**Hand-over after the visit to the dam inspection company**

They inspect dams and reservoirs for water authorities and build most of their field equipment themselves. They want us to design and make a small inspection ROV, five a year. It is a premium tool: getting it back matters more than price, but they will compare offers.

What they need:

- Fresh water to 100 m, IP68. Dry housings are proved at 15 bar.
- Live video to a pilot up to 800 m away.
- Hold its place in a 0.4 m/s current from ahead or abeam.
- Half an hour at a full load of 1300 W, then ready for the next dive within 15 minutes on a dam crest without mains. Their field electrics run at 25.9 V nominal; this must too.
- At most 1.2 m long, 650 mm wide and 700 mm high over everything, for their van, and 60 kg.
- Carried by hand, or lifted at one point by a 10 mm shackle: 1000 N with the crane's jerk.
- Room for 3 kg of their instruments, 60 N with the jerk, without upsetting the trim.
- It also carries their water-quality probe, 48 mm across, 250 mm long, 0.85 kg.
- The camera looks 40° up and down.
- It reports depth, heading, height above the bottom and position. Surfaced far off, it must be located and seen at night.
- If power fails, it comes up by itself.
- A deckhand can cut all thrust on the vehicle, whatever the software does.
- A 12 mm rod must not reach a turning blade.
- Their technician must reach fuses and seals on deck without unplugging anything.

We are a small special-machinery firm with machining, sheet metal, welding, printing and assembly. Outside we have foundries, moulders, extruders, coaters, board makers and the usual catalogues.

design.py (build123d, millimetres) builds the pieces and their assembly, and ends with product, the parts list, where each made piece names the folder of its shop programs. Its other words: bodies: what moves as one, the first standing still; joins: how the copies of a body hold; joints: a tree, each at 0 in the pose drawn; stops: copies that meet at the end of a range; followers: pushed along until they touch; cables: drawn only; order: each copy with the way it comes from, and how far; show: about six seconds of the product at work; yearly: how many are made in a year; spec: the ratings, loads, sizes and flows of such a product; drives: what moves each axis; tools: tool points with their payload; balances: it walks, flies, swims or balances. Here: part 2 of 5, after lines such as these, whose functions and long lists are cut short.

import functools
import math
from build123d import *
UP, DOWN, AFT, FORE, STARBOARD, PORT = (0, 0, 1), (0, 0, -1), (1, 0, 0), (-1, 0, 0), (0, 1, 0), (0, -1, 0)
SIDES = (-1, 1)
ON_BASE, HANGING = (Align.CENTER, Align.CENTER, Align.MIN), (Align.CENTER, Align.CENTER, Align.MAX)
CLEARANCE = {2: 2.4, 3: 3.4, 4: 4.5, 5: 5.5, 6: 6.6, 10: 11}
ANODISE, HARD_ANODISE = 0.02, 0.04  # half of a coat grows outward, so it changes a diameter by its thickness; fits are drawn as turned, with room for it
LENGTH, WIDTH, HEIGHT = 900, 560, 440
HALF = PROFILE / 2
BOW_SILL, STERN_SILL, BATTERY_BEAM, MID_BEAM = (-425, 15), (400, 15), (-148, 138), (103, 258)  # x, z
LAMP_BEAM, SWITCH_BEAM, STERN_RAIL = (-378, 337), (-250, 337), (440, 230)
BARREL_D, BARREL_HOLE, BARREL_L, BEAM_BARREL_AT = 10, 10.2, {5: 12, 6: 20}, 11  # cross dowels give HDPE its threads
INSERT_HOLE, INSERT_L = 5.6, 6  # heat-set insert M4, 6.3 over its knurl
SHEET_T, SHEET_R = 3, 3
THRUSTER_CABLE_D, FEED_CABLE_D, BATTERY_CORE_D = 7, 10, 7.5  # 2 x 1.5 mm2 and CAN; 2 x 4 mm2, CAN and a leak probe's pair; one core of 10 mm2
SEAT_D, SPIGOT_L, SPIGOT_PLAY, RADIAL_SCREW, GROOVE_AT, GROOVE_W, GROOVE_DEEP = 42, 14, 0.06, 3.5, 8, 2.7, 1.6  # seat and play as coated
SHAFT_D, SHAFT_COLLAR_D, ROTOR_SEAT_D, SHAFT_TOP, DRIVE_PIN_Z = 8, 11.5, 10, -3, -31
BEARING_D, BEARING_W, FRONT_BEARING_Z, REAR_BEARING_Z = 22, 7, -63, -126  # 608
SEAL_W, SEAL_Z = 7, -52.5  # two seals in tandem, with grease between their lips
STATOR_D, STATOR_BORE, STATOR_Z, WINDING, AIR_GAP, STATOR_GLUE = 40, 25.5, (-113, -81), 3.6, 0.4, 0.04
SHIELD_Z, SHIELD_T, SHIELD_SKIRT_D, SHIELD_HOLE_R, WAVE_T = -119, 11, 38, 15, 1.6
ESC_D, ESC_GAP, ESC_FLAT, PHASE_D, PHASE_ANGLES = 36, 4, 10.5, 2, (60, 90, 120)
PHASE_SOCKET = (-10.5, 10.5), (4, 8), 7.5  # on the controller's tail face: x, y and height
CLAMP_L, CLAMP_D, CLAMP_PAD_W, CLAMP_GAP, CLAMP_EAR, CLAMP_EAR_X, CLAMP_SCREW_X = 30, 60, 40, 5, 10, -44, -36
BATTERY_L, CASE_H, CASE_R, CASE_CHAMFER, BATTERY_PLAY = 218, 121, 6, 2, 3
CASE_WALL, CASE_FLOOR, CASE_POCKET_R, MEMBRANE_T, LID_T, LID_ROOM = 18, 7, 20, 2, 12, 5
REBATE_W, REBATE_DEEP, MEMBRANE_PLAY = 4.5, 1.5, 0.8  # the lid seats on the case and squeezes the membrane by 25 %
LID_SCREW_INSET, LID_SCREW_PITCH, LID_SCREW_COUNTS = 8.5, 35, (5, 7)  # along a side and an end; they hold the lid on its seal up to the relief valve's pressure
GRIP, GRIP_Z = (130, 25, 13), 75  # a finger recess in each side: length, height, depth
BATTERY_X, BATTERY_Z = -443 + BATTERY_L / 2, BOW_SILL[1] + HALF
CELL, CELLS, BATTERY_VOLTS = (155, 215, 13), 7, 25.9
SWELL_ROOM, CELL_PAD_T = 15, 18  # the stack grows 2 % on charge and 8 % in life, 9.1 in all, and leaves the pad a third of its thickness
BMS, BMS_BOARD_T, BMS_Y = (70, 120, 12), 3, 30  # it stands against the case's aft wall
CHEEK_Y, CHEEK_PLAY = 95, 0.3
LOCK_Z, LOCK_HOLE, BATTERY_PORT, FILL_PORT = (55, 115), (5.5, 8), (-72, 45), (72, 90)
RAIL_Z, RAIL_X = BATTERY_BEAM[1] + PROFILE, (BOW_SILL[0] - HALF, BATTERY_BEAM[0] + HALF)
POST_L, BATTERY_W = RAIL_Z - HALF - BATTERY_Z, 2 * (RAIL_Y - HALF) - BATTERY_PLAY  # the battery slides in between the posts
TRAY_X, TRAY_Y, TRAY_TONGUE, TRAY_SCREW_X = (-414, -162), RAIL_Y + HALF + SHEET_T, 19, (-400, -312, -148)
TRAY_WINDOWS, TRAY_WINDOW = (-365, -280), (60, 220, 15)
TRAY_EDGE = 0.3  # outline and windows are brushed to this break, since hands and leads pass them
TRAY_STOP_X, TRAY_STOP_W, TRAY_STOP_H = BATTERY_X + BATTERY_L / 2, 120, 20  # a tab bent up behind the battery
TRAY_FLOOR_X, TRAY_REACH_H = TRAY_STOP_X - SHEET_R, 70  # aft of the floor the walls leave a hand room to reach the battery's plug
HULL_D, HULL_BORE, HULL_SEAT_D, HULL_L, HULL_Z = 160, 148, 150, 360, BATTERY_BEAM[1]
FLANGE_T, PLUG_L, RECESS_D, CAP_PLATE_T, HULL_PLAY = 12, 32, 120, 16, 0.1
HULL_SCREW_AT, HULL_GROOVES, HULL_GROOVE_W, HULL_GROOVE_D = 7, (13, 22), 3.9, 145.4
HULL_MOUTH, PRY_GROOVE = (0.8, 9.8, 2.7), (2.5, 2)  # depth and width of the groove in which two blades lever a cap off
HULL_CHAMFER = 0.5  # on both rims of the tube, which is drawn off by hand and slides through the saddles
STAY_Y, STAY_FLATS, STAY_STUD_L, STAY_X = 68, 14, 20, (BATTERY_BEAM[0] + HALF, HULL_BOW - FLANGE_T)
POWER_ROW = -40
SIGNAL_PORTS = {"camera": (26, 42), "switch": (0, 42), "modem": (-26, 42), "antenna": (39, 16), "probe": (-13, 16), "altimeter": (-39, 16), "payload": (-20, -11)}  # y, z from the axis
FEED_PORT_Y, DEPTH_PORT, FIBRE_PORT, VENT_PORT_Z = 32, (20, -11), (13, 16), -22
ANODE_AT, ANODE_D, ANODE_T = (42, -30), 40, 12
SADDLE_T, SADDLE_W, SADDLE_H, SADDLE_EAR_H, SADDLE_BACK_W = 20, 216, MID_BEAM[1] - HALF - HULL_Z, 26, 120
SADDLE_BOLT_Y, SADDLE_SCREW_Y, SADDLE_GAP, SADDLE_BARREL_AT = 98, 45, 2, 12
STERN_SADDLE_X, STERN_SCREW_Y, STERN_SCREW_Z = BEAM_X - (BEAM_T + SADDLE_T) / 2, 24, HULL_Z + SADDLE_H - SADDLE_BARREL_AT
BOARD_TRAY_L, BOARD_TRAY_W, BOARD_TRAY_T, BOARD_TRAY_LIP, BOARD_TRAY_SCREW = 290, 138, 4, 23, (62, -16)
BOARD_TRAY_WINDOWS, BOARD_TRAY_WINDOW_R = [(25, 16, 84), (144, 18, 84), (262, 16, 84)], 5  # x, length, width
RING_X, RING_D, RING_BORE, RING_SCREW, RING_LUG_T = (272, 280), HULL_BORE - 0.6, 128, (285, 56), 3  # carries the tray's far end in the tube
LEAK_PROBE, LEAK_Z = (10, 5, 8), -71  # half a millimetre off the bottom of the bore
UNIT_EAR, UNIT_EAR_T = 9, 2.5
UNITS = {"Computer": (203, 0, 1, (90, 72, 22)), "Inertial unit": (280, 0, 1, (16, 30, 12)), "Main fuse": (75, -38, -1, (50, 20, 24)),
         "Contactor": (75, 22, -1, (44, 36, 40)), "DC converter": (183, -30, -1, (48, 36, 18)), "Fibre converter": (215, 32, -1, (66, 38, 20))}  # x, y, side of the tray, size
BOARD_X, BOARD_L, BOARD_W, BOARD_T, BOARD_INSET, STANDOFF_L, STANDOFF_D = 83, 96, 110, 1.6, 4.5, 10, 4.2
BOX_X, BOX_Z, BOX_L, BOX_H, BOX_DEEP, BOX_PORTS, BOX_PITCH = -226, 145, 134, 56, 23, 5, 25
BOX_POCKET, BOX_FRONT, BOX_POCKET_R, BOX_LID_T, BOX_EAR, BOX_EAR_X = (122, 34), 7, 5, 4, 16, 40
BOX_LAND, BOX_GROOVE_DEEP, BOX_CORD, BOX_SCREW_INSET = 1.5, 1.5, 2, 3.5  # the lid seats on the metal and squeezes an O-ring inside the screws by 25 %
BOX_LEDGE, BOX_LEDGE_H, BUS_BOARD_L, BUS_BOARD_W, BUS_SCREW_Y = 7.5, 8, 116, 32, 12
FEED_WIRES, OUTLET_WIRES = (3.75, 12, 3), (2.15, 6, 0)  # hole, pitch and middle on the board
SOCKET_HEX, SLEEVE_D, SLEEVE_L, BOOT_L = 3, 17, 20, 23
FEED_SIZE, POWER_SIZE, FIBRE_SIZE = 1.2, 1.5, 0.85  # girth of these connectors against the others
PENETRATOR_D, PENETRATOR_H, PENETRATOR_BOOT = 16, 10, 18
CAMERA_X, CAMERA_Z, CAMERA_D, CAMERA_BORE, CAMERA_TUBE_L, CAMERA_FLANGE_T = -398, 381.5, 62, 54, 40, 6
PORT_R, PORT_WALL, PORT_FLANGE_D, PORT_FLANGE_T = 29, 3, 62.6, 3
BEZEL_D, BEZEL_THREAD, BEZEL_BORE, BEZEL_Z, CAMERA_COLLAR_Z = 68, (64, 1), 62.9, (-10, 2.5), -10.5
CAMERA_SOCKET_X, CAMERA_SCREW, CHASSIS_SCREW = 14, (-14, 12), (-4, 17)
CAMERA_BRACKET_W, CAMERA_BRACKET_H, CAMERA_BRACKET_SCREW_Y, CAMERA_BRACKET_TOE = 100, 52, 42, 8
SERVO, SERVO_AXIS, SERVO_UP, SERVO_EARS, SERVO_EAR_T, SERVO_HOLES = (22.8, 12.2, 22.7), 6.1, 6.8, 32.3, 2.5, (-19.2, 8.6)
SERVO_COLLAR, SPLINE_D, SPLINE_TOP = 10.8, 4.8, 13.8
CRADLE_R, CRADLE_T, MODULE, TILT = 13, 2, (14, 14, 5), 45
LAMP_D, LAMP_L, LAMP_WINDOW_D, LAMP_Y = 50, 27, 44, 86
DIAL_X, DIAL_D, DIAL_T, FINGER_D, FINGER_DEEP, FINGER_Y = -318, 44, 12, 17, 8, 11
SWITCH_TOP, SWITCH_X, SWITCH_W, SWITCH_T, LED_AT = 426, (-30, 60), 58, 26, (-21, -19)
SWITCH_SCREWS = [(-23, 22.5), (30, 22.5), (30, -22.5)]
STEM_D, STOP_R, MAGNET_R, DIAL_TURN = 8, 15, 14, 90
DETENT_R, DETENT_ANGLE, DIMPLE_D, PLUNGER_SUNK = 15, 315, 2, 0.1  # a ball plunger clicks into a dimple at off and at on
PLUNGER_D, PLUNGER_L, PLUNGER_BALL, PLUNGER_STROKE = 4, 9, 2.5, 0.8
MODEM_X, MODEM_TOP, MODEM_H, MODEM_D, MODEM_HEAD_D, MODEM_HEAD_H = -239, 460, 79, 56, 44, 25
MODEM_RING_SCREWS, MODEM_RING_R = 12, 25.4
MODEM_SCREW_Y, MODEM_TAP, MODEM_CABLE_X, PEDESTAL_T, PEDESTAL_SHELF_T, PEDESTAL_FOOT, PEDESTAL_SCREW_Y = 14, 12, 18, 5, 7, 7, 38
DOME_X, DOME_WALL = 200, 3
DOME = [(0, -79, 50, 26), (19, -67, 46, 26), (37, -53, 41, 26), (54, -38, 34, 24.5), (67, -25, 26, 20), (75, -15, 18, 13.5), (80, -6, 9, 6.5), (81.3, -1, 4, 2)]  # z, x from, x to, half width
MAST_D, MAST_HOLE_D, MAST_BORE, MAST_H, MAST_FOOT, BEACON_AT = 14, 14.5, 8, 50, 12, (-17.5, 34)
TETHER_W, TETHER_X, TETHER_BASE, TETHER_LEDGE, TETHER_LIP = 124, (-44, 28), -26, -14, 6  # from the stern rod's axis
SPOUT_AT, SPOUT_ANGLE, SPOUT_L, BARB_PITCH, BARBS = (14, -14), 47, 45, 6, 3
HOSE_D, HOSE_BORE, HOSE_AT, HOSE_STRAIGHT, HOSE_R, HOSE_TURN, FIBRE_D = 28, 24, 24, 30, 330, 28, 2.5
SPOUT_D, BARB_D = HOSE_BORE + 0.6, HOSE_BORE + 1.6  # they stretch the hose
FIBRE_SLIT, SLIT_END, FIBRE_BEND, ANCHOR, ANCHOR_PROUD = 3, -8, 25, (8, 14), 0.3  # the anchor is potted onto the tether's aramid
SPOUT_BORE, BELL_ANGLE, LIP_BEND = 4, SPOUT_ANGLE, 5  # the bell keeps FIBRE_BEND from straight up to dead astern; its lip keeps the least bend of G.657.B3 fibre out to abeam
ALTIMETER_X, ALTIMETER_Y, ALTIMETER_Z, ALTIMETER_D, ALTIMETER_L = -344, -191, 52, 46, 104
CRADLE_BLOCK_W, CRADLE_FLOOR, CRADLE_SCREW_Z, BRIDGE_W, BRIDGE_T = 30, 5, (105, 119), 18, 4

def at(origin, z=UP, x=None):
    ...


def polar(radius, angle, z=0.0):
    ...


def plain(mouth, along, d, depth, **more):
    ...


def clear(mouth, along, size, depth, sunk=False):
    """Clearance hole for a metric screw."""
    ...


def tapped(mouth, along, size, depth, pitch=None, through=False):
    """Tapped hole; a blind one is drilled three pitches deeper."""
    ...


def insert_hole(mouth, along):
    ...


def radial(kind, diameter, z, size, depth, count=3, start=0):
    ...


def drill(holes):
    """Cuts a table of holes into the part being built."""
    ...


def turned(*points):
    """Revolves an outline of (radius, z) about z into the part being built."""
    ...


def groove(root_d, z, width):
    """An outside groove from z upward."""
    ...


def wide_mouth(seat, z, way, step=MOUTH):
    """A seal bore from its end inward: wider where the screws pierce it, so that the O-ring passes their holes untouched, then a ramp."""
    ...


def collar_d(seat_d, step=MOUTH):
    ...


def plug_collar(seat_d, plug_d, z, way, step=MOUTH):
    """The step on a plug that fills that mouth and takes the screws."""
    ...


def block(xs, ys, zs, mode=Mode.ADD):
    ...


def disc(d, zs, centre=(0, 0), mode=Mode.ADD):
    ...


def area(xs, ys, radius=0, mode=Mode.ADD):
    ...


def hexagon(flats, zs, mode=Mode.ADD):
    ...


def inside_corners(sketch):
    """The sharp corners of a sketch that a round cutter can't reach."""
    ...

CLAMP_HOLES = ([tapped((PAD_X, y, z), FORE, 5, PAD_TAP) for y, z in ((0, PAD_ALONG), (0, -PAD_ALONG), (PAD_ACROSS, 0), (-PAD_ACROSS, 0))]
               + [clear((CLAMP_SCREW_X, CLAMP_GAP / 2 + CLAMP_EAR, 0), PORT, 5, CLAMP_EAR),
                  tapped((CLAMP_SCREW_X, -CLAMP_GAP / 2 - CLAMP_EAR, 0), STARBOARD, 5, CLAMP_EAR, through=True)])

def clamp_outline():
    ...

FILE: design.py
def make_thruster_clamp():
    with BuildPart() as clamp:
        extrude(clamp_outline(), CLAMP_L / 2, both=True)
        block((CLAMP_EAR_X, 0), (-CLAMP_GAP / 2, CLAMP_GAP / 2), (-CLAMP_L, CLAMP_L), Mode.SUBTRACT)
        drill(CLAMP_HOLES)
    return clamp.part


def ring(outer, inner, zs, edge=0):
    with BuildPart() as part:
        disc(outer, zs)
        disc(inner, zs, mode=Mode.SUBTRACT)
        if edge:
            chamfer(part.edges().filter_by(GeomType.CIRCLE), edge)
    return part.part


def make_stator_stack():
    with BuildPart() as stack:
        add(ring(STATOR_D, STATOR_BORE, STATOR_Z, 0.3))
        with Locations((0, 0, sum(STATOR_Z) / 2)):
            with PolarLocations(STATOR_BORE / 2 + 3.2, 12):
                Box(4, 4, STATOR_Z[1] - STATOR_Z[0], mode=Mode.SUBTRACT)
    return stack.part


def make_stator_winding():
    with BuildPart() as winding:
        for z, way in zip(STATOR_Z, SIDES):
            add(ring(STATOR_D - 3, STATOR_BORE + 1, (z, z + way * WINDING)))
        with Locations((0, 0, sum(STATOR_Z) / 2)):
            with PolarLocations(STATOR_BORE / 2 + 3.2, 12):
                Box(4, 4, STATOR_Z[1] - STATOR_Z[0])
    return winding.part


def make_magnet_rotor():
    return ring(STATOR_BORE - 2 * AIR_GAP, ROTOR_SEAT_D, STATOR_Z, 0.3)


def make_bearing_inner_ring():
    with BuildPart() as inner:
        add(ring(12.5, SHAFT_D, (0, BEARING_W), 0.3))
        groove(11, 2, BEARING_W - 4)  # raceway
    return inner.part


def make_bearing_outer_ring():
    with BuildPart() as outer:
        add(ring(BEARING_D, 17.5, (0, BEARING_W), 0.3))
        add(ring(18, 12.7, (0.5, BEARING_W - 0.5)))  # cage and seals
        add(ring(13, 11.1, (2.05, BEARING_W - 2.05)))
    return outer.part


def make_wave_spring():
    return ring(BEARING_D - 0.5, 17.5, (0, WAVE_T))  # the room that its waves fill, pressed from 2.8


def make_lead_grommet():
    with BuildPart() as grommet:
        turned((1.6, 1), (3.4, 1), (3.4, 0), (2.6, 0), (2.6, -SHIELD_T), (3, -SHIELD_T), (2.3, -SHIELD_T - 1.5), (1.6, -SHIELD_T - 1.5))
    return grommet.part


def make_shaft_seal():
    r, outer = SHAFT_D / 2, BEARING_D / 2 + 0.1  # the rubber jacket is sold 0.2 over its bore
    with BuildPart() as seal:  # its open side faces the water
        turned((outer - 0.5, 0), (outer, 0.7), (outer, SEAL_W), (outer - 1.8, SEAL_W), (outer - 1.8, 2), (r + 2, 2), (r + 2.4, 6.5), (r + 1.5, 6.5), (r - 0.1, 5), (r + 1.4, 2), (r + 1.5, 0))
    return seal.part


ESC_Z = SHIELD_Z - SHIELD_T - ESC_GAP


def make_motor_controller():
    with BuildPart() as esc:
        disc(ESC_D, (ESC_Z - BOARD_T, ESC_Z))
        block((-ESC_D, ESC_D), (ESC_FLAT, ESC_D), (ESC_Z - BOARD_T, ESC_Z), Mode.SUBTRACT)  # the stator's leads pass this flat
        for s in SIDES:
            disc(5.5, (ESC_Z, ESC_Z + ESC_GAP), (s * SHIELD_HOLE_R, 0))
            disc(CLEARANCE[3], (ESC_Z - BOARD_T, ESC_Z + ESC_GAP), (s * SHIELD_HOLE_R, 0), Mode.SUBTRACT)
            disc(6.3, (ESC_Z - BOARD_T - 8, ESC_Z), (s * 6, -11))  # capacitors
        with Locations((0, 0, ESC_Z)):
            with GridLocations(7, 8, 3, 2):
                Box(5, 6, 1, align=ON_BASE)  # the bridge
        block(*PHASE_SOCKET[:2], (ESC_Z - BOARD_T - PHASE_SOCKET[2], ESC_Z))
    return esc.part


# ---------------------------------------------------------------- battery

LID_SCREW_X, LID_SCREW_Y = [[(k - (count - 1) / 2) * LID_SCREW_PITCH for k in range(count)] for count in LID_SCREW_COUNTS]
LID_SCREWS = ([(s * (BATTERY_L / 2 - LID_SCREW_INSET), y) for s in SIDES for y in LID_SCREW_Y]
              + [(x, s * (BATTERY_W / 2 - LID_SCREW_INSET)) for s in SIDES for x in LID_SCREW_X])
CASE_TOP_HOLES = [insert_hole((*p, CASE_H), DOWN) for p in LID_SCREWS]
LOCK_HOLES = [plain((BOW_SILL[0] - BATTERY_X, s * BATTERY_W / 2, z - BATTERY_Z), (0, -s, 0), *LOCK_HOLE) for s in SIDES for z in LOCK_Z]  # the lock screws stand in them as pins
CASE_SIDE_HOLES = LOCK_HOLES + [tapped((BATTERY_L / 2, *BATTERY_PORT), FORE, 20, CASE_WALL, pitch=1.5, through=True),
                                tapped((BATTERY_L / 2, *FILL_PORT), FORE, 10, CASE_WALL, pitch=1, through=True)]
LID_HOLES = [clear((*p, LID_T), DOWN, 4, LID_T, sunk=True) for p in LID_SCREWS] + [plain((x, y, LID_T), DOWN, 6, LID_T) for x in (10, 60) for y in (-50, 50)]  # the water presses on the membrane
STACK_TOP, MEMBRANE_Z = CASE_FLOOR + CELLS * CELL[2], CASE_H - (REBATE_DEEP + MEMBRANE_T) / 2
PRESSURE_PLATE_TOP = STACK_TOP + SWELL_ROOM + SHEET_T


def case_pocket(grown=0):
    with BuildSketch(mode=Mode.PRIVATE) as pocket:
        RectangleRounded(BATTERY_L - 2 * (CASE_WALL - grown), BATTERY_W - 2 * (CASE_WALL - grown), CASE_POCKET_R + grown)
    return pocket.sketch


def make_battery_case():
    with BuildPart() as case:
        with BuildSketch():
            RectangleRounded(BATTERY_L, BATTERY_W, CASE_R)
        extrude(amount=CASE_H)
        chamfer(case.edges().group_by(Axis.Z)[0], CASE_CHAMFER)  # leads it onto the tray and clears the bend of the stop
        extrude(Plane.XY.offset(CASE_FLOOR) * case_pocket(), CASE_H, dir=UP, mode=Mode.SUBTRACT)
        extrude(Plane.XY.offset(CASE_H) * case_pocket(REBATE_W), REBATE_DEEP, dir=DOWN, mode=Mode.SUBTRACT)
        for s in SIDES:
            with BuildSketch(Plane((0, s * BATTERY_W / 2, GRIP_Z), x_dir=AFT, z_dir=(0, s, 0))):
                SlotOverall(*GRIP[:2])
            extrude(amount=-GRIP[2], mode=Mode.SUBTRACT)
        drill(CASE_TOP_HOLES + CASE_SIDE_HOLES)
    return case.part


def make_battery_membrane():
    with BuildPart() as membrane:
        extrude(case_pocket(REBATE_W - MEMBRANE_PLAY), MEMBRANE_T)
    return membrane.part


def make_battery_lid():
    with BuildPart() as lid:
        with BuildSketch():
            RectangleRounded(BATTERY_L, BATTERY_W, CASE_R)
        extrude(amount=LID_T)
        with BuildSketch():  # the membrane bulges into this room when the oil warms; beside it the lid holds the cheeks down
            RectangleRounded(BATTERY_L - 2 * CASE_WALL, 2 * CHEEK_Y, CASE_POCKET_R)
        extrude(amount=LID_ROOM, mode=Mode.SUBTRACT)
        drill(LID_HOLES)
    return lid.part


def make_cell_cheek():
    """One on each side of the stack: it fills the end of the case's pocket, guides the cells' corners as they rise, and holds the pressure plate down."""
    x, y = CELL[0] / 2 + CHEEK_PLAY, CELL[1] / 2 + CHEEK_PLAY
    with BuildPart() as cheek:
        with BuildSketch(Plane.XY.offset(CASE_FLOOR)):
            add(case_pocket(-CHEEK_PLAY))
            area((-BATTERY_L, BATTERY_L), (CHEEK_Y, BATTERY_W), mode=Mode.INTERSECT)
        extrude(amount=MEMBRANE_Z - CASE_FLOOR)
        block((-x, x), (0, y), (CASE_FLOOR, PRESSURE_PLATE_TOP), Mode.SUBTRACT)
    return cheek.part


def cell_cover(thickness):
    with BuildPart() as cover:
        with BuildSketch():
            RectangleRounded(*CELL[:2], 3)
        extrude(amount=thickness)
    return cover.part


def make_cell_pad():
    """Open cells fill with the oil, so depth doesn't crush it. It presses the whole face with 3 kPa when new and 8 kPa at the end: 100 to 270 N"""
    return cell_cover(CELL_PAD_T)


def make_pressure_plate():
    return cell_cover(SHEET_T)


def make_cell():
    with BuildPart() as cell:
        Box(*CELL, align=ON_BASE)
        fillet(cell.edges().filter_by(Axis.Y), 2)
        for s in SIDES:
            block((CELL[0] / 2, CELL[0] / 2 + 6), (s * 45, s * 85), (CELL[2] / 2 - 0.5, CELL[2] / 2 + 0.5))  # tabs
    return cell.part


def make_battery_manager():
    with BuildPart() as bms:
        Box(*BMS[:2], BMS_BOARD_T, align=ON_BASE)
        Box(BMS[0] - 12, BMS[1] - 30, BMS[2], align=ON_BASE)
    return bms.part


BOX_EARS = [(BOX_X + s * BOX_EAR_X, BOX_Z - BOX_H / 2 - BOX_EAR / 2) for s in SIDES]
TRAY_WALL_HOLES = [(x, RAIL_Z) for x in TRAY_SCREW_X] + BOX_EARS + [(ALTIMETER_X, z) for z in CRADLE_SCREW_Z]


def cut_edges(sheet):
    """Both rims of the faces that are as narrow as the sheet is thick."""
    cut_faces = sheet.faces().filter_by(lambda face: face.area < SHEET_T * face.outer_wire().length / 2)
    return [edge for edge in cut_faces.edges() if not math.isclose(edge.length, SHEET_T)]


def make_battery_tray():
    top = RAIL_Z + HALF - BATTERY_Z
    with BuildPart() as stop:
        corner = Plane((TRAY_STOP_X + SHEET_T, 0, -SHEET_T), x_dir=FORE, z_dir=STARBOARD)
        extrude(corner * angle_section(4 * SHEET_T, TRAY_STOP_H + SHEET_T, SHEET_T), TRAY_STOP_W / 2, both=True)
        chamfer(cut_edges(stop), TRAY_EDGE)
    with BuildPart() as tray:
        with BuildSketch(Plane.YZ.offset(TRAY_X[0])):
            area((-TRAY_Y, TRAY_Y), (-SHEET_T, 2 * top), SHEET_R + SHEET_T)
            area((SHEET_T - TRAY_Y, TRAY_Y - SHEET_T), (0, 3 * top), SHEET_R, Mode.SUBTRACT)
            area((-WIDTH, WIDTH), (top, 3 * top), mode=Mode.SUBTRACT)
        extrude(amount=RAIL_X[1] - TRAY_X[0])
        for x, z in ((TRAY_FLOOR_X, TRAY_REACH_H), (TRAY_X[1], top - TRAY_TONGUE)):  # aft of the floor the walls step up twice
            block((x, RAIL_X[1]), (-TRAY_Y, TRAY_Y), (-SHEET_T, z), Mode.SUBTRACT)
        with BuildSketch():
            with Locations(*[(x, 0) for x in TRAY_WINDOWS]):
                RectangleRounded(*TRAY_WINDOW)
        extrude(amount=-SHEET_T, mode=Mode.SUBTRACT)
        chamfer(cut_edges(tray), TRAY_EDGE)
        add(stop.part)
        drill([clear((x, s * TRAY_Y, z - BATTERY_Z), (0, -s, 0), 5, SHEET_T) for x, z in TRAY_WALL_HOLES for s in SIDES])
    return tray.part


# ---------------------------------------------------------------- pressure hull

HULL_PLUG_D, HULL_TUBE_SEAT_D = HULL_SEAT_D - HULL_PLAY - ANODISE, HULL_SEAT_D + ANODISE
HULL_TUBE_HOLES = [hole for z in (HULL_SCREW_AT, HULL_L - HULL_SCREW_AT) for hole in radial(clear, HULL_D, z, 4, 6, 4, 45)]
HULL_CAP_HOLES = radial(tapped, collar_d(HULL_SEAT_D, HULL_MOUTH), -HULL_SCREW_AT, 4, 9, 4, 45)


def cap_port(y, z, size, pitch):
    return tapped((y, z, FLANGE_T), DOWN, size, CAP_PLATE_T, pitch=pitch, through=True)


# Seen from outside, x of the bow cap points to port and x of the stern cap to starboard; y is up.
BOW_CAP_PORTS = ([cap_port(-y, z, 12, 1) for y, z in SIGNAL_PORTS.values()] + [cap_port(s * FEED_PORT_Y, POWER_ROW, 14, 1) for s in SIDES]
                 + [cap_port(0, POWER_ROW, 20, 1.5), *[cap_port(-y, z, 10, 1) for y, z in (DEPTH_PORT, FIBRE_PORT)]]
                 + [tapped((s * STAY_Y, 0, FLANGE_T), DOWN, 6, STAY_STUD_L / 2 + 1.5) for s in SIDES])
BOW_CAP_HOLES = HULL_CAP_HOLES + [tapped((s * BOARD_TRAY_SCREW[0], BOARD_TRAY_SCREW[1], -PLUG_L), UP, 4, 10) for s in SIDES]
STERN_CAP_PORTS = [cap_port(0, VENT_PORT_Z, 10, 1), tapped((*ANODE_AT, FLANGE_T), DOWN, 5, 10.5)]


def make_hull_tube():
    outer, seat, bore = HULL_D / 2, HULL_TUBE_SEAT_D / 2, HULL_BORE / 2
    end = [*wide_mouth(seat, 0, 1, HULL_MOUTH), (seat, PLUG_L + 2), (bore, PLUG_L + 3)]
    with BuildPart() as tube:
        turned((outer, 0), (outer, HULL_L), *[(r, HULL_L - z) for r, z in end], *end[::-1])
        chamfer(tube.edges().filter_by(GeomType.CIRCLE).group_by(SortBy.RADIUS)[-1], HULL_CHAMFER)
        drill(HULL_TUBE_HOLES)
    return tube.part


def hull_cap(holes):
    outer, plug, floor = HULL_D / 2, HULL_PLUG_D / 2, FLANGE_T - CAP_PLATE_T
    with BuildPart() as cap:
        turned((0, floor), (RECESS_D / 2, floor), (RECESS_D / 2, -PLUG_L), (plug - 0.8, -PLUG_L), (plug, 2.5 - PLUG_L), *plug_collar(HULL_SEAT_D, HULL_PLUG_D, 0, -1, HULL_MOUTH)[::-1],
               (outer - PRY_GROOVE[0], 0), (outer - PRY_GROOVE[0], PRY_GROOVE[1]), (outer, PRY_GROOVE[1]), (outer, FLANGE_T - 1.5), (outer - 1.5, FLANGE_T), (0, FLANGE_T))
        for z in HULL_GROOVES:
            groove(HULL_GROOVE_D, -z - HULL_GROOVE_W, HULL_GROOVE_W)
        drill(holes)
    return cap.part


def make_bow_cap():
    return hull_cap(BOW_CAP_PORTS + BOW_CAP_HOLES)


def make_stern_cap():
    return hull_cap(STERN_CAP_PORTS + HULL_CAP_HOLES)


STAY_L = STAY_X[1] - STAY_X[0]
STAY_HOLES = [tapped((0, 0, 0), UP, 5, 16), tapped((0, 0, STAY_L), DOWN, 6, STAY_STUD_L / 2 + 3)]


def make_hull_stay():
    with BuildPart() as stay:
        hexagon(STAY_FLATS, (0, STAY_L))
        drill(STAY_HOLES)
    return stay.part


SADDLE_BARRELS = [(s * SADDLE_SCREW_Y, SADDLE_H - SADDLE_BARREL_AT, SADDLE_T / 2) for s in SIDES]
SADDLE_HOLES = ([clear((s * SADDLE_BOLT_Y, SADDLE_EAR_H, 0), PORT, 5, SADDLE_EAR_H) for s in SIDES]
                + [clear((s * SADDLE_SCREW_Y, SADDLE_H, 0), PORT, 6, SADDLE_BARREL_AT + 9) for s in SIDES] + [plain(p, DOWN, BARREL_HOLE, SADDLE_T) for p in SADDLE_BARRELS]
                + [clear((s * STERN_SCREW_Y, STERN_SCREW_Z - HULL_Z, SADDLE_T / 2), DOWN, 5, SADDLE_T) for s in SIDES])


def make_hull_saddle():
    half = [(SADDLE_W / 2, SADDLE_GAP / 2), (SADDLE_W / 2, SADDLE_EAR_H), (SADDLE_BOLT_Y - 14, SADDLE_EAR_H), (SADDLE_BOLT_Y - 14, SADDLE_H / 2 + 10), (SADDLE_BACK_W / 2, SADDLE_H)]
    with BuildPart() as saddle:
        with BuildSketch() as outline:
            Polygon(*half, *[(-x, y) for x, y in half[::-1]], align=None)
            fillet(inside_corners(outline), 4.5)
            Circle(HULL_D / 2, mode=Mode.SUBTRACT)
        extrude(amount=SADDLE_T / 2, both=True)
        drill(SADDLE_HOLES)
    return saddle.part


def unit_screws(name):
    x, y, _, size = UNITS[name]
    return [(x, y + s * (size[1] + UNIT_EAR) / 2) for s in SIDES]


BOARD_SCREWS = [(s * (BOARD_L / 2 - BOARD_INSET), t * (BOARD_W / 2 - BOARD_INSET)) for s in SIDES for t in SIDES]
RING_SCREWS = [(RING_SCREW[0], s * RING_SCREW[1]) for s in SIDES]
BOARD_TRAY_HOLES = ([tapped((*p, 0), DOWN, 3, BOARD_TRAY_T, through=True) for p in RING_SCREWS + [p for name in UNITS for p in unit_screws(name)]]
                    + [plain((BOARD_X + x, y, 0), DOWN, STANDOFF_D, BOARD_TRAY_T) for x, y in BOARD_SCREWS]
                    + [clear((0, s * BOARD_TRAY_SCREW[0], BOARD_TRAY_SCREW[1]), AFT, 4, BOARD_TRAY_T) for s in SIDES])


def angle_section(leg, lip, thickness):
    """A sheet bent square with an inside radius of one thickness: the outer corner at the origin, the leg along +x, the lip along +y."""
    with BuildSketch(mode=Mode.PRIVATE) as section:
        Polygon((0, 0), (leg, 0), (leg, thickness), (thickness, thickness), (thickness, lip), (0, lip), align=None)
        fillet(inside_corners(section), thickness)
        fillet(section.vertices().sort_by_distance((0, 0, 0))[0], 2 * thickness)
    return section.sketch


def make_board_tray():
    with BuildPart() as tray:
        extrude(Plane.ZX.rotated((0, 90, 0)) * angle_section(BOARD_TRAY_L, BOARD_TRAY_LIP, BOARD_TRAY_T), BOARD_TRAY_W / 2, both=True)
        with BuildSketch():
            for x, length, width in BOARD_TRAY_WINDOWS:
                with Locations((x, 0)):
                    RectangleRounded(length, width, BOARD_TRAY_WINDOW_R)
        extrude(amount=-BOARD_TRAY_T, mode=Mode.SUBTRACT)
        drill(BOARD_TRAY_HOLES)
    return tray.part


def make_tray_ring():
    edge = BOARD_TRAY_W / 2 + 0.2
    with BuildPart() as hoop:
        with BuildSketch(Plane.YZ.offset(RING_X[0])):
            Circle(RING_D / 2)
            Circle(RING_BORE / 2, mode=Mode.SUBTRACT)
        extrude(amount=RING_X[1] - RING_X[0])
        chamfer(hoop.edges().filter_by(GeomType.CIRCLE).group_by(SortBy.RADIUS)[-1], 1)
        block(RING_X, (-edge, edge), (-BOARD_TRAY_T - 0.3, 0), Mode.SUBTRACT)
        for x, y in RING_SCREWS:
            block((RING_X[0], BOARD_TRAY_L), (y - math.copysign(5, y), math.copysign(edge, y)), (0, RING_LUG_T))
        drill([clear((*p, 0), UP, 3, RING_LUG_T) for p in RING_SCREWS])
    return hoop.part


def make_anode():
    return ring(ANODE_D, CLEARANCE[5], (0, ANODE_T), 0.5)


def make_control_board():
    with BuildPart() as board:
        with BuildSketch():
            RectangleRounded(BOARD_L, BOARD_W, 3)
            with Locations(*BOARD_SCREWS):
                Circle(1.6, mode=Mode.SUBTRACT)
        extrude(amount=BOARD_T)
    return board.part


def unit(name, ribs=0):
    """A cased unit with two screw ears."""
    length, width, height = UNITS[name][3]
    with BuildPart() as case:
        with BuildSketch():
            RectangleRounded(length, width, 2)
        extrude(amount=height)
        with BuildSketch():
            RectangleRounded(10, width + 2 * UNIT_EAR, 3)
        extrude(amount=UNIT_EAR_T)
        if ribs:
            with Locations((0, 0, height)):
                with GridLocations(0, width / (ribs + 1), 1, ribs):
                    Box(length, width / (ribs + 1) / 2, height / 3, align=HANGING, mode=Mode.SUBTRACT)
        drill([clear((0, s * (width + UNIT_EAR) / 2, UNIT_EAR_T), DOWN, 3, UNIT_EAR_T) for s in SIDES])
    return case.part


def make_computer():
    return unit("Computer", 9)


def make_inertial_unit():
    return unit("Inertial unit")


def make_main_fuse():
    return unit("Main fuse")


def make_contactor():
    return unit("Contactor")


def make_dc_converter():
    return unit("DC converter", 5)


def make_fibre_converter():
    return unit("Fibre converter")


def make_leak_probe():
    with BuildPart() as probe:
        Box(*LEAK_PROBE, align=ON_BASE)
    return probe.part


def make_depth_sensor():
    with BuildPart() as sensor:
        disc(10, (-CAP_PLATE_T, 0))
        hexagon(16, (0, 8))
        disc(4, (4, 8), mode=Mode.SUBTRACT)
    return sensor.part


# ---------------------------------------------------------------- junction box: the connectors' face on z = 0, open toward -z

BOX_PORT_X = [(k - (BOX_PORTS - 1) / 2) * BOX_PITCH for k in range(BOX_PORTS)]
BOX_SCREWS = [(x, s * (BOX_H / 2 - BOX_SCREW_INSET)) for x in (-60, -20, 20, 60) for s in SIDES]
BUS_SCREWS = [(s * 1.5 * BOX_PITCH, -s * BUS_SCREW_Y) for s in SIDES]
BUS_BOARD_Z = -BOX_FRONT - BOX_LEDGE_H
BOX_HOLES = ([tapped((x, 0, -BOX_FRONT), UP, 12 if x else 14, BOX_FRONT, pitch=1, through=True) for x in BOX_PORT_X] + [tapped((*p, -BOX_DEEP), UP, 3, 9) for p in BOX_SCREWS]
             + [tapped((*p, BUS_BOARD_Z), UP, 3, 7.5) for p in BUS_SCREWS])
BOX_WELL_Z = (BUS_BOARD_Z - BOX_FRONT) / 2
BOX_TEST_PORT = tapped((0, BOX_H / 2, BOX_WELL_Z), PORT, 5, (BOX_H - BOX_POCKET[1]) / 2, through=True)  # for the vacuum test
BOX_LID_HOLES = [clear((*p, 0), UP, 3, BOX_LID_T, sunk=True) for p in BOX_SCREWS]


def box_pocket(grown=0):
    with BuildSketch(mode=Mode.PRIVATE) as pocket:
        RectangleRounded(*[size + 2 * grown for size in BOX_POCKET], BOX_POCKET_R + grown)
    return pocket.sketch

def make_junction_box():
    with BuildPart() as box:
        with BuildSketch():
            RectangleRounded(BOX_L, BOX_H, 4)
        extrude(amount=-BOX_DEEP)
        extrude(Plane.XY.offset(BUS_BOARD_Z) * box_pocket(), BOX_DEEP, dir=DOWN, mode=Mode.SUBTRACT)
        with BuildSketch(Plane.XY.offset(BUS_BOARD_Z)) as well:
            add(box_pocket())
            for x, y in BUS_SCREWS:  # bosses for the board
                with Locations((x, 1.5 * y)):
                    SlotCenterToCenter(abs(y), BOX_LEDGE, rotation=90, mode=Mode.SUBTRACT)
            fillet([v for v in well.vertices() if any(abs(v.X - x) < BOX_LEDGE and abs(v.Y) > abs(y) + 1 for x, y in BUS_SCREWS)], 3.5)
        extrude(amount=BOX_LEDGE_H, dir=UP, mode=Mode.SUBTRACT)
        with BuildSketch(Plane.XY.offset(-BOX_DEEP)):
            add(box_pocket(BOX_LAND + GROOVE_W))
            add(box_pocket(BOX_LAND), mode=Mode.SUBTRACT)
        extrude(amount=BOX_GROOVE_DEEP, dir=UP, mode=Mode.SUBTRACT)
        drill(BOX_HOLES + [BOX_TEST_PORT])
    return box.part


def make_junction_o_ring():
    """98 x 2 as it sits, stretched 1.6 % round the groove's inner wall, against which the water presses it."""
    path = box_pocket(BOX_LAND + BOX_CORD / 2).wire()
    with BuildPart() as o_ring:
        with BuildSketch(Plane(path @ 0, z_dir=path % 0)):
            Circle(BOX_CORD / 2)
        sweep(path=path)
    return o_ring.part


def make_junction_lid():
    with BuildPart() as lid:
        with BuildSketch():
            area((-BOX_L / 2, BOX_L / 2), (-BOX_H / 2 - BOX_EAR, BOX_H / 2 + 3), 4)
            with Locations(*[(x - BOX_X, z - BOX_Z) for x, z in BOX_EARS]):
                Circle(CLEARANCE[5] / 2, mode=Mode.SUBTRACT)
        extrude(amount=BOX_LID_T)
        drill(BOX_LID_HOLES)
    return lid.part


def make_distribution_board():
    with BuildPart() as board:
        with BuildSketch():
            RectangleRounded(BUS_BOARD_L, BUS_BOARD_W, 4)
            with Locations(*[(x, -y) for x, y in BUS_SCREWS]):
                Circle(1.6, mode=Mode.SUBTRACT)
            for x in BOX_PORT_X:
                d, pitch, middle = OUTLET_WIRES if x else FEED_WIRES
                with Locations(*[(x, middle + s * pitch / 2) for s in SIDES]):
                    Circle(d / 2, mode=Mode.SUBTRACT)
        extrude(amount=BOARD_T)
    return board.part


SOCKET_L = SOCKET_HEX + SLEEVE_L


def socket(thread, length, size=1.0):
    """Bulkhead connector with its red locking sleeve; it seals on its own O-ring at z = 0."""
    with BuildPart() as body:
        disc(thread, (-length, 0))
        hexagon(size * SLEEVE_D, (0, SOCKET_HEX))
        disc(size * SLEEVE_D, (0, SOCKET_L))
        chamfer(body.edges().sort_by(Axis.Z)[-1], 1.5)
        disc(size * 12, (SOCKET_L - 12, SOCKET_L), mode=Mode.SUBTRACT)
        block((size * 6 - 1, size * 6 + 0.2), (-1, 1), (SOCKET_L - 12, SOCKET_L - 2))  # key
    return body.part


def plug(cable, size=1.0):
    top, tail = SOCKET_L, cable / 2 + 0.7
    with BuildPart() as boot:
        turned((0, top - 12), (size * 6, top - 12), (size * 6, top), (size * 7, top), (size * 7, top + 7), (tail, top + 17), (tail, top + BOOT_L), (0, top + BOOT_L))
        block((size * 6 - 1.1, size * 6 + 0.2), (-1.1, 1.1), (top - 12, top - 1), Mode.SUBTRACT)
    return boot.part


def make_socket():
    return socket(12, CAP_PLATE_T)


def make_short_socket():
    return socket(12, BOX_FRONT)


def make_feed_socket():
    return socket(14, BOX_FRONT, FEED_SIZE)


def make_power_socket():
    return socket(20, CAP_PLATE_T, POWER_SIZE)


def make_fibre_feedthrough():
    return socket(10, CAP_PLATE_T, FIBRE_SIZE)


def make_plug():
    return plug(THRUSTER_CABLE_D)


def make_feed_plug():
    return plug(FEED_CABLE_D, FEED_SIZE)


def make_power_plug():
    return plug(2 * BATTERY_CORE_D, POWER_SIZE)


def make_fibre_plug():
    return plug(FIBRE_D, FIBRE_SIZE)


def make_blanking_cap():
    with BuildPart() as cap:
        turned((0, 0), (3, 0), (4, -9), (7, -14), (7, -30), (0, -30))
        disc(11.7, (-30, -18), mode=Mode.SUBTRACT)  # it stretches over a plug's 12
    return cap.part


def make_penetrator():
    with BuildPart() as body:
        disc(10, (-12, 0))
        hexagon(PENETRATOR_D, (0, PENETRATOR_H))
        with Locations((0, 0, PENETRATOR_H)):
            Cone(7, THRUSTER_CABLE_D / 2 + 1.2, PENETRATOR_BOOT, align=ON_BASE)
        disc(THRUSTER_CABLE_D + 0.2, (-12, PENETRATOR_H + PENETRATOR_BOOT), mode=Mode.SUBTRACT)
    return body.part


def make_screw_plug():
    with BuildPart() as body:
        disc(10, (-12, 0))
        disc(14, (0, 3))
        hexagon(5, (-2, 3), Mode.SUBTRACT)
    return body.part


# ---------------------------------------------------------------- camera and lamps

CAMERA_SEAT_D, CAMERA_SPIGOT_D, CAMERA_GROOVE_D = CAMERA_BORE + ANODISE, CAMERA_BORE - SPIGOT_PLAY - HARD_ANODISE, CAMERA_BORE - 2 * GROOVE_DEEP - HARD_ANODISE
CAMERA_BACK, CAMERA_FLOOR = -CAMERA_TUBE_L - CAMERA_FLANGE_T, SPIGOT_L - CAMERA_TUBE_L
CAMERA_TUBE_HOLES = radial(clear, CAMERA_D, RADIAL_SCREW - CAMERA_TUBE_L, 3, 5, start=60)
CAMERA_CAP_HOLES = (radial(tapped, collar_d(CAMERA_BORE), RADIAL_SCREW - CAMERA_TUBE_L, 3, 5.5, start=60)
                    + [tapped((CAMERA_SOCKET_X, 0, CAMERA_BACK), UP, 12, CAMERA_FLOOR - CAMERA_BACK, pitch=1, through=True)]
                    + [tapped((CAMERA_SCREW[0], s * CAMERA_SCREW[1], CAMERA_BACK), UP, 4, 8.5) for s in SIDES]
                    + [tapped((CHASSIS_SCREW[0], s * CHASSIS_SCREW[1], CAMERA_FLOOR), DOWN, 3, 6) for s in SIDES])


PORT_SEAL_Z = -PORT_FLANGE_T - GROOVE_DEEP


def make_camera_tube():
    """The port's whole wall stands on its face; the O-ring lies on a step round it, inside the bezel."""
    outer, bore, back, collar, lip = CAMERA_D / 2, CAMERA_SEAT_D / 2, -CAMERA_TUBE_L, BEZEL_THREAD[0] / 2, PORT_R - PORT_WALL
    with BuildPart() as tube:
        turned((outer, back), (outer, CAMERA_COLLAR_Z), (collar, CAMERA_COLLAR_Z), (collar, PORT_SEAL_Z - 0.3), (collar - 0.3, PORT_SEAL_Z), (PORT_R, PORT_SEAL_Z), (PORT_R, -PORT_FLANGE_T),
               (lip, -PORT_FLANGE_T), (lip, -PORT_FLANGE_T - 3), (bore, -PORT_FLANGE_T - 4), *wide_mouth(bore, back, 1)[::-1])
        drill(CAMERA_TUBE_HOLES)
    return tube.part


def make_port_bezel():
    outer, thread_r, bore, (back, front) = BEZEL_D / 2, BEZEL_THREAD[0] / 2, BEZEL_BORE / 2, BEZEL_Z
    with BuildPart() as bezel:
        turned((outer, back), (outer, front - 1), (outer - 1, front), (PORT_R + 0.3, front), (PORT_R + 0.3, 0), (bore, 0), (bore, -PORT_FLANGE_T), (thread_r, -PORT_FLANGE_T), (thread_r, back))
    return bezel.part


def make_camera_cap():
    outer, spigot = CAMERA_D / 2, CAMERA_SPIGOT_D / 2
    with BuildPart() as cap:
        turned((0, CAMERA_BACK), (outer - 2, CAMERA_BACK), (outer, CAMERA_BACK + 2), (outer, -CAMERA_TUBE_L), *plug_collar(CAMERA_BORE, CAMERA_SPIGOT_D, -CAMERA_TUBE_L, 1),
               (spigot, CAMERA_FLOOR - 1.5), (spigot - 0.5, CAMERA_FLOOR), (0, CAMERA_FLOOR))
        groove(CAMERA_GROOVE_D, GROOVE_AT - CAMERA_TUBE_L, GROOVE_W)
        drill(CAMERA_CAP_HOLES)
    return cap.part


def make_dome_port():
    inner = PORT_R - PORT_WALL
    with BuildPart() as port:
        with BuildSketch(Plane.XZ):
            with BuildLine():
                RadiusArc((0, PORT_R), (PORT_R, 0), PORT_R)
                Polyline((PORT_R, 0), (PORT_FLANGE_D / 2, 0), (PORT_FLANGE_D / 2, -PORT_FLANGE_T), (inner, -PORT_FLANGE_T), (inner, 0))
                RadiusArc((inner, 0), (0, inner), -inner)
                Line((0, inner), (0, PORT_R))
            make_face()
        revolve(axis=Axis.Z)
    return port.part


def make_camera_chassis():
    back, cheek = SERVO_AXIS - SERVO[0] - 0.2, SERVO[1] / 2 + 0.15
    with BuildPart() as chassis:
        block((-8, 0), (-CHASSIS_SCREW[1] - 4, CHASSIS_SCREW[1] + 4), (CAMERA_FLOOR, CAMERA_FLOOR + 3))
        block((-8, 0), (-cheek - 2, cheek + 2), (CAMERA_FLOOR, 4))
        block((-8, 0), (-cheek, cheek), (back, 4), Mode.SUBTRACT)
        drill([clear((CHASSIS_SCREW[0], s * CHASSIS_SCREW[1], CAMERA_FLOOR), UP, 3, 3) for s in SIDES] + [plain((0, 0, SERVO_HOLES[0]), FORE, 1.7, 8)])
    return chassis.part


CRADLE_FACE = SPLINE_TOP + 1.5


def make_camera_cradle():
    with BuildPart() as cradle:
        with Locations(at((CRADLE_FACE, 0, 0), AFT)):
            Cylinder(4.5, CRADLE_FACE - SERVO_COLLAR - 0.5, align=HANGING)
        block((CRADLE_FACE - 2.5, CRADLE_FACE), (-4.5, 4.5), (0, CRADLE_R + CRADLE_T))
        block((-MODULE[0] / 2, CRADLE_FACE), (-MODULE[1] / 2, MODULE[1] / 2), (CRADLE_R, CRADLE_R + CRADLE_T))
        drill([plain((SERVO_COLLAR, 0, 0), AFT, SPLINE_D - 0.08, SPLINE_TOP - SERVO_COLLAR), clear((CRADLE_FACE, 0, 0), FORE, 2, 3)])
    return cradle.part


def make_camera_module():
    with BuildPart() as module:
        Box(*MODULE, align=ON_BASE)
        disc(8, (0, MODULE[2] + 5))
        disc(5, (MODULE[2] + 4.5, MODULE[2] + 5), mode=Mode.SUBTRACT)
    return module.part


def make_servo_case():
    middle = SERVO_AXIS - SERVO[0] / 2
    with BuildPart() as case:
        with Locations((middle, 0, SERVO_UP)):
            Box(*SERVO, align=HANGING)
        with BuildSketch():
            with Locations((middle, 0)):
                RectangleRounded(SERVO_EARS, SERVO[1], 1)
            with Locations(*[(x, 0) for x in SERVO_HOLES]):
                Circle(1.1, mode=Mode.SUBTRACT)
        extrude(amount=SERVO_EAR_T)
        disc(11.6, (SERVO_UP, SERVO_COLLAR))
        disc(5.6, (SERVO_UP, SERVO_COLLAR), (-6.6, 0))
        disc(SPLINE_D + 0.1, (SERVO_COLLAR - 2, SERVO_COLLAR), mode=Mode.SUBTRACT)
    return case.part


def make_servo_output():
    with BuildPart() as output:
        disc(SPLINE_D, (SERVO_COLLAR - 2, SPLINE_TOP))
        with Locations((0, 0, SPLINE_TOP)):
            with PolarLocations(SPLINE_D / 2, 21):
                Box(0.5, 0.3, 2.6, align=HANGING, mode=Mode.SUBTRACT)
        disc(2, (SPLINE_TOP - 4, SPLINE_TOP), mode=Mode.SUBTRACT)
    return output.part


# The bracket's origin is its outer corner on the lamp beam's top.
BRACKET_X, BRACKET_Z = CAMERA_X - CAMERA_BACK + SHEET_T, LAMP_BEAM[1] + HALF
BRACKET_LEG = BRACKET_X - LAMP_BEAM[0] + CAMERA_BRACKET_TOE
BRACKET_FOOT_HOLES = [(LAMP_BEAM[0] - BRACKET_X, s * CAMERA_BRACKET_SCREW_Y, CLEARANCE[5]) for s in SIDES]
BRACKET_BACK_HOLES = [(CAMERA_SCREW[0], CAMERA_Z - BRACKET_Z + s * CAMERA_SCREW[1], CLEARANCE[4]) for s in SIDES] + [(CAMERA_SOCKET_X, CAMERA_Z - BRACKET_Z, 22)]


def make_camera_bracket():
    with BuildPart() as bracket:
        extrude(Plane((0, 0, 0), x_dir=FORE, z_dir=STARBOARD) * angle_section(BRACKET_LEG, CAMERA_BRACKET_H, SHEET_T), CAMERA_BRACKET_W / 2, both=True)
        drill([plain((x, y, 0), UP, d, SHEET_T) for x, y, d in BRACKET_FOOT_HOLES] + [plain((0, y, z), FORE, d, SHEET_T) for y, z, d in BRACKET_BACK_HOLES])
    return bracket.part


LAMP_GLAND_Z, LAMP_GLAND_L = 10, 14


def make_lamp_body():
    with BuildPart() as lamp:
        disc(LAMP_D, (0, LAMP_L))
        chamfer(lamp.edges().filter_by(GeomType.CIRCLE), 1)
        groove(LAMP_D - 3, 18, 1.5)
        disc(LAMP_WINDOW_D, (LAMP_L - 4, LAMP_L), mode=Mode.SUBTRACT)
        with Locations(at((LAMP_D / 2 - 2, 0, LAMP_GLAND_Z), AFT)):
            Cone(6, 4, LAMP_GLAND_L + 2, align=ON_BASE)
        disc(5, (0, 13), mode=Mode.SUBTRACT)
    return lamp.part


def make_lamp_lens():
    with BuildPart() as lens:
        disc(LAMP_WINDOW_D, (LAMP_L - 4, LAMP_L + 1))
        chamfer(lens.edges().sort_by(Axis.Z)[-1], 0.9)
    return lens.part


# ---------------------------------------------------------------- power switch, modem and dome

DIAL_FLOOR = -DIAL_T
DETENT_AT = polar(DETENT_R, DETENT_ANGLE)[:2]
SWITCH_POCKET_HOLES = [plain((0, 0, DIAL_FLOOR), DOWN, STEM_D + 0.2, SWITCH_T - DIAL_T), plain((*LED_AT, 0), DOWN, 6.1, SWITCH_T)]
SWITCH_SCREW_HOLES = [clear((*p, 0), DOWN, 4, SWITCH_T, sunk=True) for p in SWITCH_SCREWS]
SWITCH_BACK_HOLES = [plain((0, MAGNET_R, -SWITCH_T), UP, 6.1, 11), tapped((*DETENT_AT, -SWITCH_T), UP, PLUNGER_D, SWITCH_T - DIAL_T, through=True)]
FINGER_HOLES = [plain((0, s * FINGER_Y, 0), DOWN, FINGER_D, FINGER_DEEP) for s in SIDES]
DIAL_HOLES = ([plain((MAGNET_R, 0, DIAL_FLOOR), UP, 6.1, 3.3), plain((-STOP_R, 0, DIAL_FLOOR), UP, 3.1, 5)]
              + [plain(polar(DETENT_R, DETENT_ANGLE - turn, DIAL_FLOOR), UP, 1, 1.5, countersink=DIMPLE_D) for turn in (0, DIAL_TURN)])
CLIP_GROOVE_D, CLIP_GROOVE_W, STOP_TRACK = 6, 0.8, (3.2, 3.5)
CLIP_GROOVE_Z = -SWITCH_T - CLIP_GROOVE_W - 0.1
BALL_IN_DIMPLE = DIMPLE_D / 2 - (math.sqrt(2) - 1) * PLUNGER_BALL / 2
BALL_PRESSED = PLUNGER_STROKE - PLUNGER_SUNK - BALL_IN_DIMPLE


def make_switch_body():
    with BuildPart() as body:
        with BuildSketch() as plan:
            area(SWITCH_X, (-SWITCH_W / 2, SWITCH_W / 2))
            fillet(plan.vertices().group_by(Axis.X)[0], 5)
            with Locations((MODEM_X - DIAL_X, 0)):
                Circle(MODEM_D / 2 + 1, mode=Mode.SUBTRACT)
        extrude(amount=-SWITCH_T)
        disc(DIAL_D, (DIAL_FLOOR, 0), mode=Mode.SUBTRACT)
        with BuildSketch(Plane.XY.offset(DIAL_FLOOR)):
            SlotArc(Edge.make_circle(STOP_R, start_angle=180, end_angle=180 + DIAL_TURN), STOP_TRACK[0])
        extrude(amount=STOP_TRACK[1], dir=DOWN, mode=Mode.SUBTRACT)
        drill(SWITCH_POCKET_HOLES + SWITCH_SCREW_HOLES + SWITCH_BACK_HOLES)
    return body.part


def make_switch_dial():
    r, stem, end = DIAL_D / 2 - 0.2, STEM_D / 2, -SWITCH_T - 3
    with BuildPart() as dial:
        turned((0, 0), (0, end), (stem - 0.5, end), (stem, end + 0.5), (stem, DIAL_FLOOR), (r - 0.5, DIAL_FLOOR), (r, DIAL_FLOOR + 0.5), (r, -0.5), (r - 0.5, 0))
        groove(CLIP_GROOVE_D, CLIP_GROOVE_Z, CLIP_GROOVE_W)
        drill(FINGER_HOLES + DIAL_HOLES)
    return dial.part


def make_plunger_body():
    r, lip = PLUNGER_BALL / 2, 0.15
    with BuildPart() as body:
        disc(PLUNGER_D, (-PLUNGER_L, 0))
        chamfer(body.edges().filter_by(GeomType.CIRCLE), 0.3)
        disc(2 * r - 0.03, (-lip, 0), mode=Mode.SUBTRACT)  # rolled in, keeps the ball
        disc(2 * r + 0.1, (-0.6 * PLUNGER_L, -lip), mode=Mode.SUBTRACT)  # room for the spring
        block((-PLUNGER_D, PLUNGER_D), (-0.3, 0.3), (-PLUNGER_L, 0.7 - PLUNGER_L), Mode.SUBTRACT)
    return body.part


def make_plunger_ball():
    with BuildPart() as ball:
        with Locations((0, 0, PLUNGER_STROKE - BALL_PRESSED - PLUNGER_BALL / 2)):
            Sphere(PLUNGER_BALL / 2)
    return ball.part


def make_reed_switch():
    with BuildPart() as barrel:
        disc(6, (0, 11))
    return barrel.part


def make_status_lamp():
    with BuildPart() as barrel:
        disc(6, (0, SWITCH_T + 2))
        fillet(barrel.edges().sort_by(Axis.Z)[-1], 1.9)
    return barrel.part


PEDESTAL_AT = (SWITCH_BEAM[0], 0, SWITCH_BEAM[1] + HALF)


def make_switch_pedestal():
    x0, z0, r = PEDESTAL_AT[0], PEDESTAL_AT[2], MODEM_D / 2
    modem, seat, shelf = MODEM_X - x0, MODEM_TOP - MODEM_H - z0, SWITCH_TOP - SWITCH_T - z0
    screws = [(DIAL_X + x - x0, y) for x, y in SWITCH_SCREWS]
    (arm_x, arm_y), front, under = screws[0], screws[1][0] - 7, shelf - PEDESTAL_SHELF_T
    with BuildPart() as pedestal:
        for s in SIDES:
            with BuildSketch(Plane.XZ.offset(s * (r - PEDESTAL_T / 2))):
                Polygon((-HALF, 0), (HALF, 0), (modem + r, seat - PEDESTAL_T), (modem + r, seat), (modem - r - 2, seat), (modem - r - 2, shelf), (front, shelf), (front, under - 10), align=None)
            extrude(amount=PEDESTAL_T / 2, both=True)
            block((-HALF, HALF), (s * (r - 1), s * (PEDESTAL_SCREW_Y + 8)), (0, PEDESTAL_FOOT))
        block((modem - r + 6, modem + r), (-r, r), (seat - PEDESTAL_T, seat))
        block((front, modem - r - 2), (-r, r), (under, shelf))
        block((arm_x - 6, front), (2 * arm_y - r, r), (under, shelf))
        block((modem + MODEM_CABLE_X, modem + r), (-4, 4), (seat - PEDESTAL_T, seat), Mode.SUBTRACT)  # the modem's lead is laid in through this slot
        drill([clear((0, s * PEDESTAL_SCREW_Y, 0), UP, 5, PEDESTAL_FOOT) for s in SIDES] + [clear((modem, s * MODEM_SCREW_Y, seat), DOWN, 4, PEDESTAL_T) for s in SIDES]
              + [plain((*p, shelf), DOWN, INSERT_HOLE, INSERT_L + 4) for p in screws] + [plain((modem + MODEM_CABLE_X, 0, seat), DOWN, 10, PEDESTAL_T)])
    return pedestal.part


def make_modem():
    body = MODEM_H - MODEM_HEAD_H
    with BuildPart() as modem:
        disc(MODEM_D, (0, body))
        chamfer(modem.edges().sort_by(Axis.Z)[-1], 0.5)
        with BuildSketch() as shoulder:  # its aft half is square, and fills the end of the float's recess
            area((0, MODEM_D / 2), (-MODEM_D / 2, MODEM_D / 2))
            fillet(shoulder.vertices().group_by(Axis.X)[-1], 6)
        extrude(amount=body - 3)
        disc(MODEM_HEAD_D + 2, (body, body + 12))
        disc(MODEM_HEAD_D, (body, MODEM_H))
        fillet(modem.edges().sort_by(Axis.Z)[-1], 3)
        with Locations((0, 0, body)):  # the ring of screws that holds its transducer
            with PolarLocations(MODEM_RING_R, MODEM_RING_SCREWS):
                add(make_screw("Cap", 2, 5))
        disc(8, (-10, 0), (MODEM_CABLE_X, 0))
        for s in SIDES:
            disc(4, (0, MODEM_TAP), (0, s * MODEM_SCREW_Y), Mode.SUBTRACT)
    return modem.part


def dome_body(rows):
    with BuildPart(mode=Mode.PRIVATE) as body:
        for z, x0, x1, half in rows:
            with BuildSketch(Plane.XY.offset(z)):
                with Locations(((x0 + x1) / 2, 0)):
                    Ellipse((x1 - x0) / 2 + 0.01, half)
        loft()
    return body.part


def dome_room(less=0):
    return [(z - 1 - z / 40 - less, x0 + 1.4 * DOME_WALL + less, x1 - DOME_WALL - less, half - DOME_WALL - less) for z, x0, x1, half in DOME[:-2]]


def make_dome():
    with BuildPart() as dome:
        add(dome_body(DOME))
        add(dome_body(dome_room()), mode=Mode.SUBTRACT)
    return dome.part


def make_dome_mast():
    with BuildPart() as mast:
        with BuildSketch():
            with Locations((-10, 0)):
                Ellipse(42, 17)
        extrude(amount=3)
        disc(MAST_D, (-MAST_FOOT, MAST_H))
        chamfer(mast.edges().sort_by(Axis.Z)[0], 1)
        disc(26, (MAST_H - 3, MAST_H))
        block((BEACON_AT[0] - 5, 0), (-5, 5), (BEACON_AT[1] - 3, BEACON_AT[1]))
        disc(MAST_BORE, (-MAST_FOOT, MAST_H), mode=Mode.SUBTRACT)
        drill([plain((BEACON_AT[0], 0, BEACON_AT[1]), DOWN, 3.4, 3), plain((-MAST_D / 2, 0, BEACON_AT[1] - 14), AFT, 7, MAST_D / 2)])
    return mast.part


def make_antenna():
    with BuildPart() as antenna:
        Box(22, 22, 3, align=ON_BASE)
        Box(18, 18, 7, align=ON_BASE)
    return antenna.part


def make_beacon_led():
    with BuildPart() as led:
        disc(5, (0, 8.6))
        fillet(led.edges().sort_by(Axis.Z)[-1], 2.4)
        disc(5.8, (0, 1))
        Box(3, 0.5, 4, align=HANGING)
    return led.part


def make_dome_potting():
    """Poured into the open dome as it lies upside down with the mast in it; it seals antenna, beacon and the mast's bore, and bears the pressure"""
    with BuildPart() as potting:
        add(dome_body(dome_room(0.1)))
        split(bisect_by=Plane.XY)
        add(make_dome_mast(), mode=Mode.SUBTRACT)
        with Locations((0, 0, MAST_H)):
            add(make_antenna(), mode=Mode.SUBTRACT)
        disc(6, (BEACON_AT[1] - 15, BEACON_AT[1] + 9), (BEACON_AT[0], 0), Mode.SUBTRACT)  # the beacon and the leads
        block((BEACON_AT[0], 0), (-0.8, 0.8), (BEACON_AT[1] - 19, BEACON_AT[1] - 9), Mode.SUBTRACT)
        block((-3.7, 0), (-0.8, 0.8), (0, BEACON_AT[1] - 9), Mode.SUBTRACT)
        disc(4.1, (0, MAST_H), mode=Mode.SUBTRACT)
    return potting.part


# ---------------------------------------------------------------- tether guide

SPOUT = at((SPOUT_AT[0], 0, SPOUT_AT[1]), (math.cos(math.radians(SPOUT_ANGLE)), 0, math.sin(math.radians(SPOUT_ANGLE))), STARBOARD)
FIBRE_RISE = TETHER_BASE + ANCHOR[0] / 2 - ANCHOR_PROUD
FIBRE_CORNER_X = SPOUT_AT[0] + (FIBRE_RISE - SPOUT_AT[1]) / math.tan(math.radians(SPOUT_ANGLE))  # where the tether's line meets the spout's axis


def tether_spout():
    """A barbed spout along z, with a bell mouth."""
    bell, lip, r, barb = FIBRE_BEND - FIBRE_D / 2, LIP_BEND - FIBRE_D / 2, SPOUT_D / 2, BARB_D / 2
    sin, cos = math.sin(math.radians(BELL_ANGLE)), math.cos(math.radians(BELL_ANGLE))
    flare = (SPOUT_BORE / 2 + bell * (1 - cos), SPOUT_L - lip * (1 - sin))
    throat, rim = (SPOUT_BORE / 2, flare[1] - bell * sin), (flare[0] + lip * cos, SPOUT_L)
    shoulder = (barb, SPOUT_L - (barb - rim[0]))
    teeth = [corner for k in range(BARBS) for z in [SPOUT_L - 2 - k * BARB_PITCH] for corner in ((barb, z), (r, z))]
    with BuildPart(mode=Mode.PRIVATE) as spout:
        with BuildSketch(Plane.XZ):
            with BuildLine():
                Polyline(shoulder, *teeth, (r, 0), (throat[0], 0), throat)
                RadiusArc(throat, flare, bell)
                RadiusArc(flare, rim, lip)
                RadiusArc(rim, shoulder, barb - rim[0])
            make_face()
        revolve(axis=Axis.Z)
    return spout.part
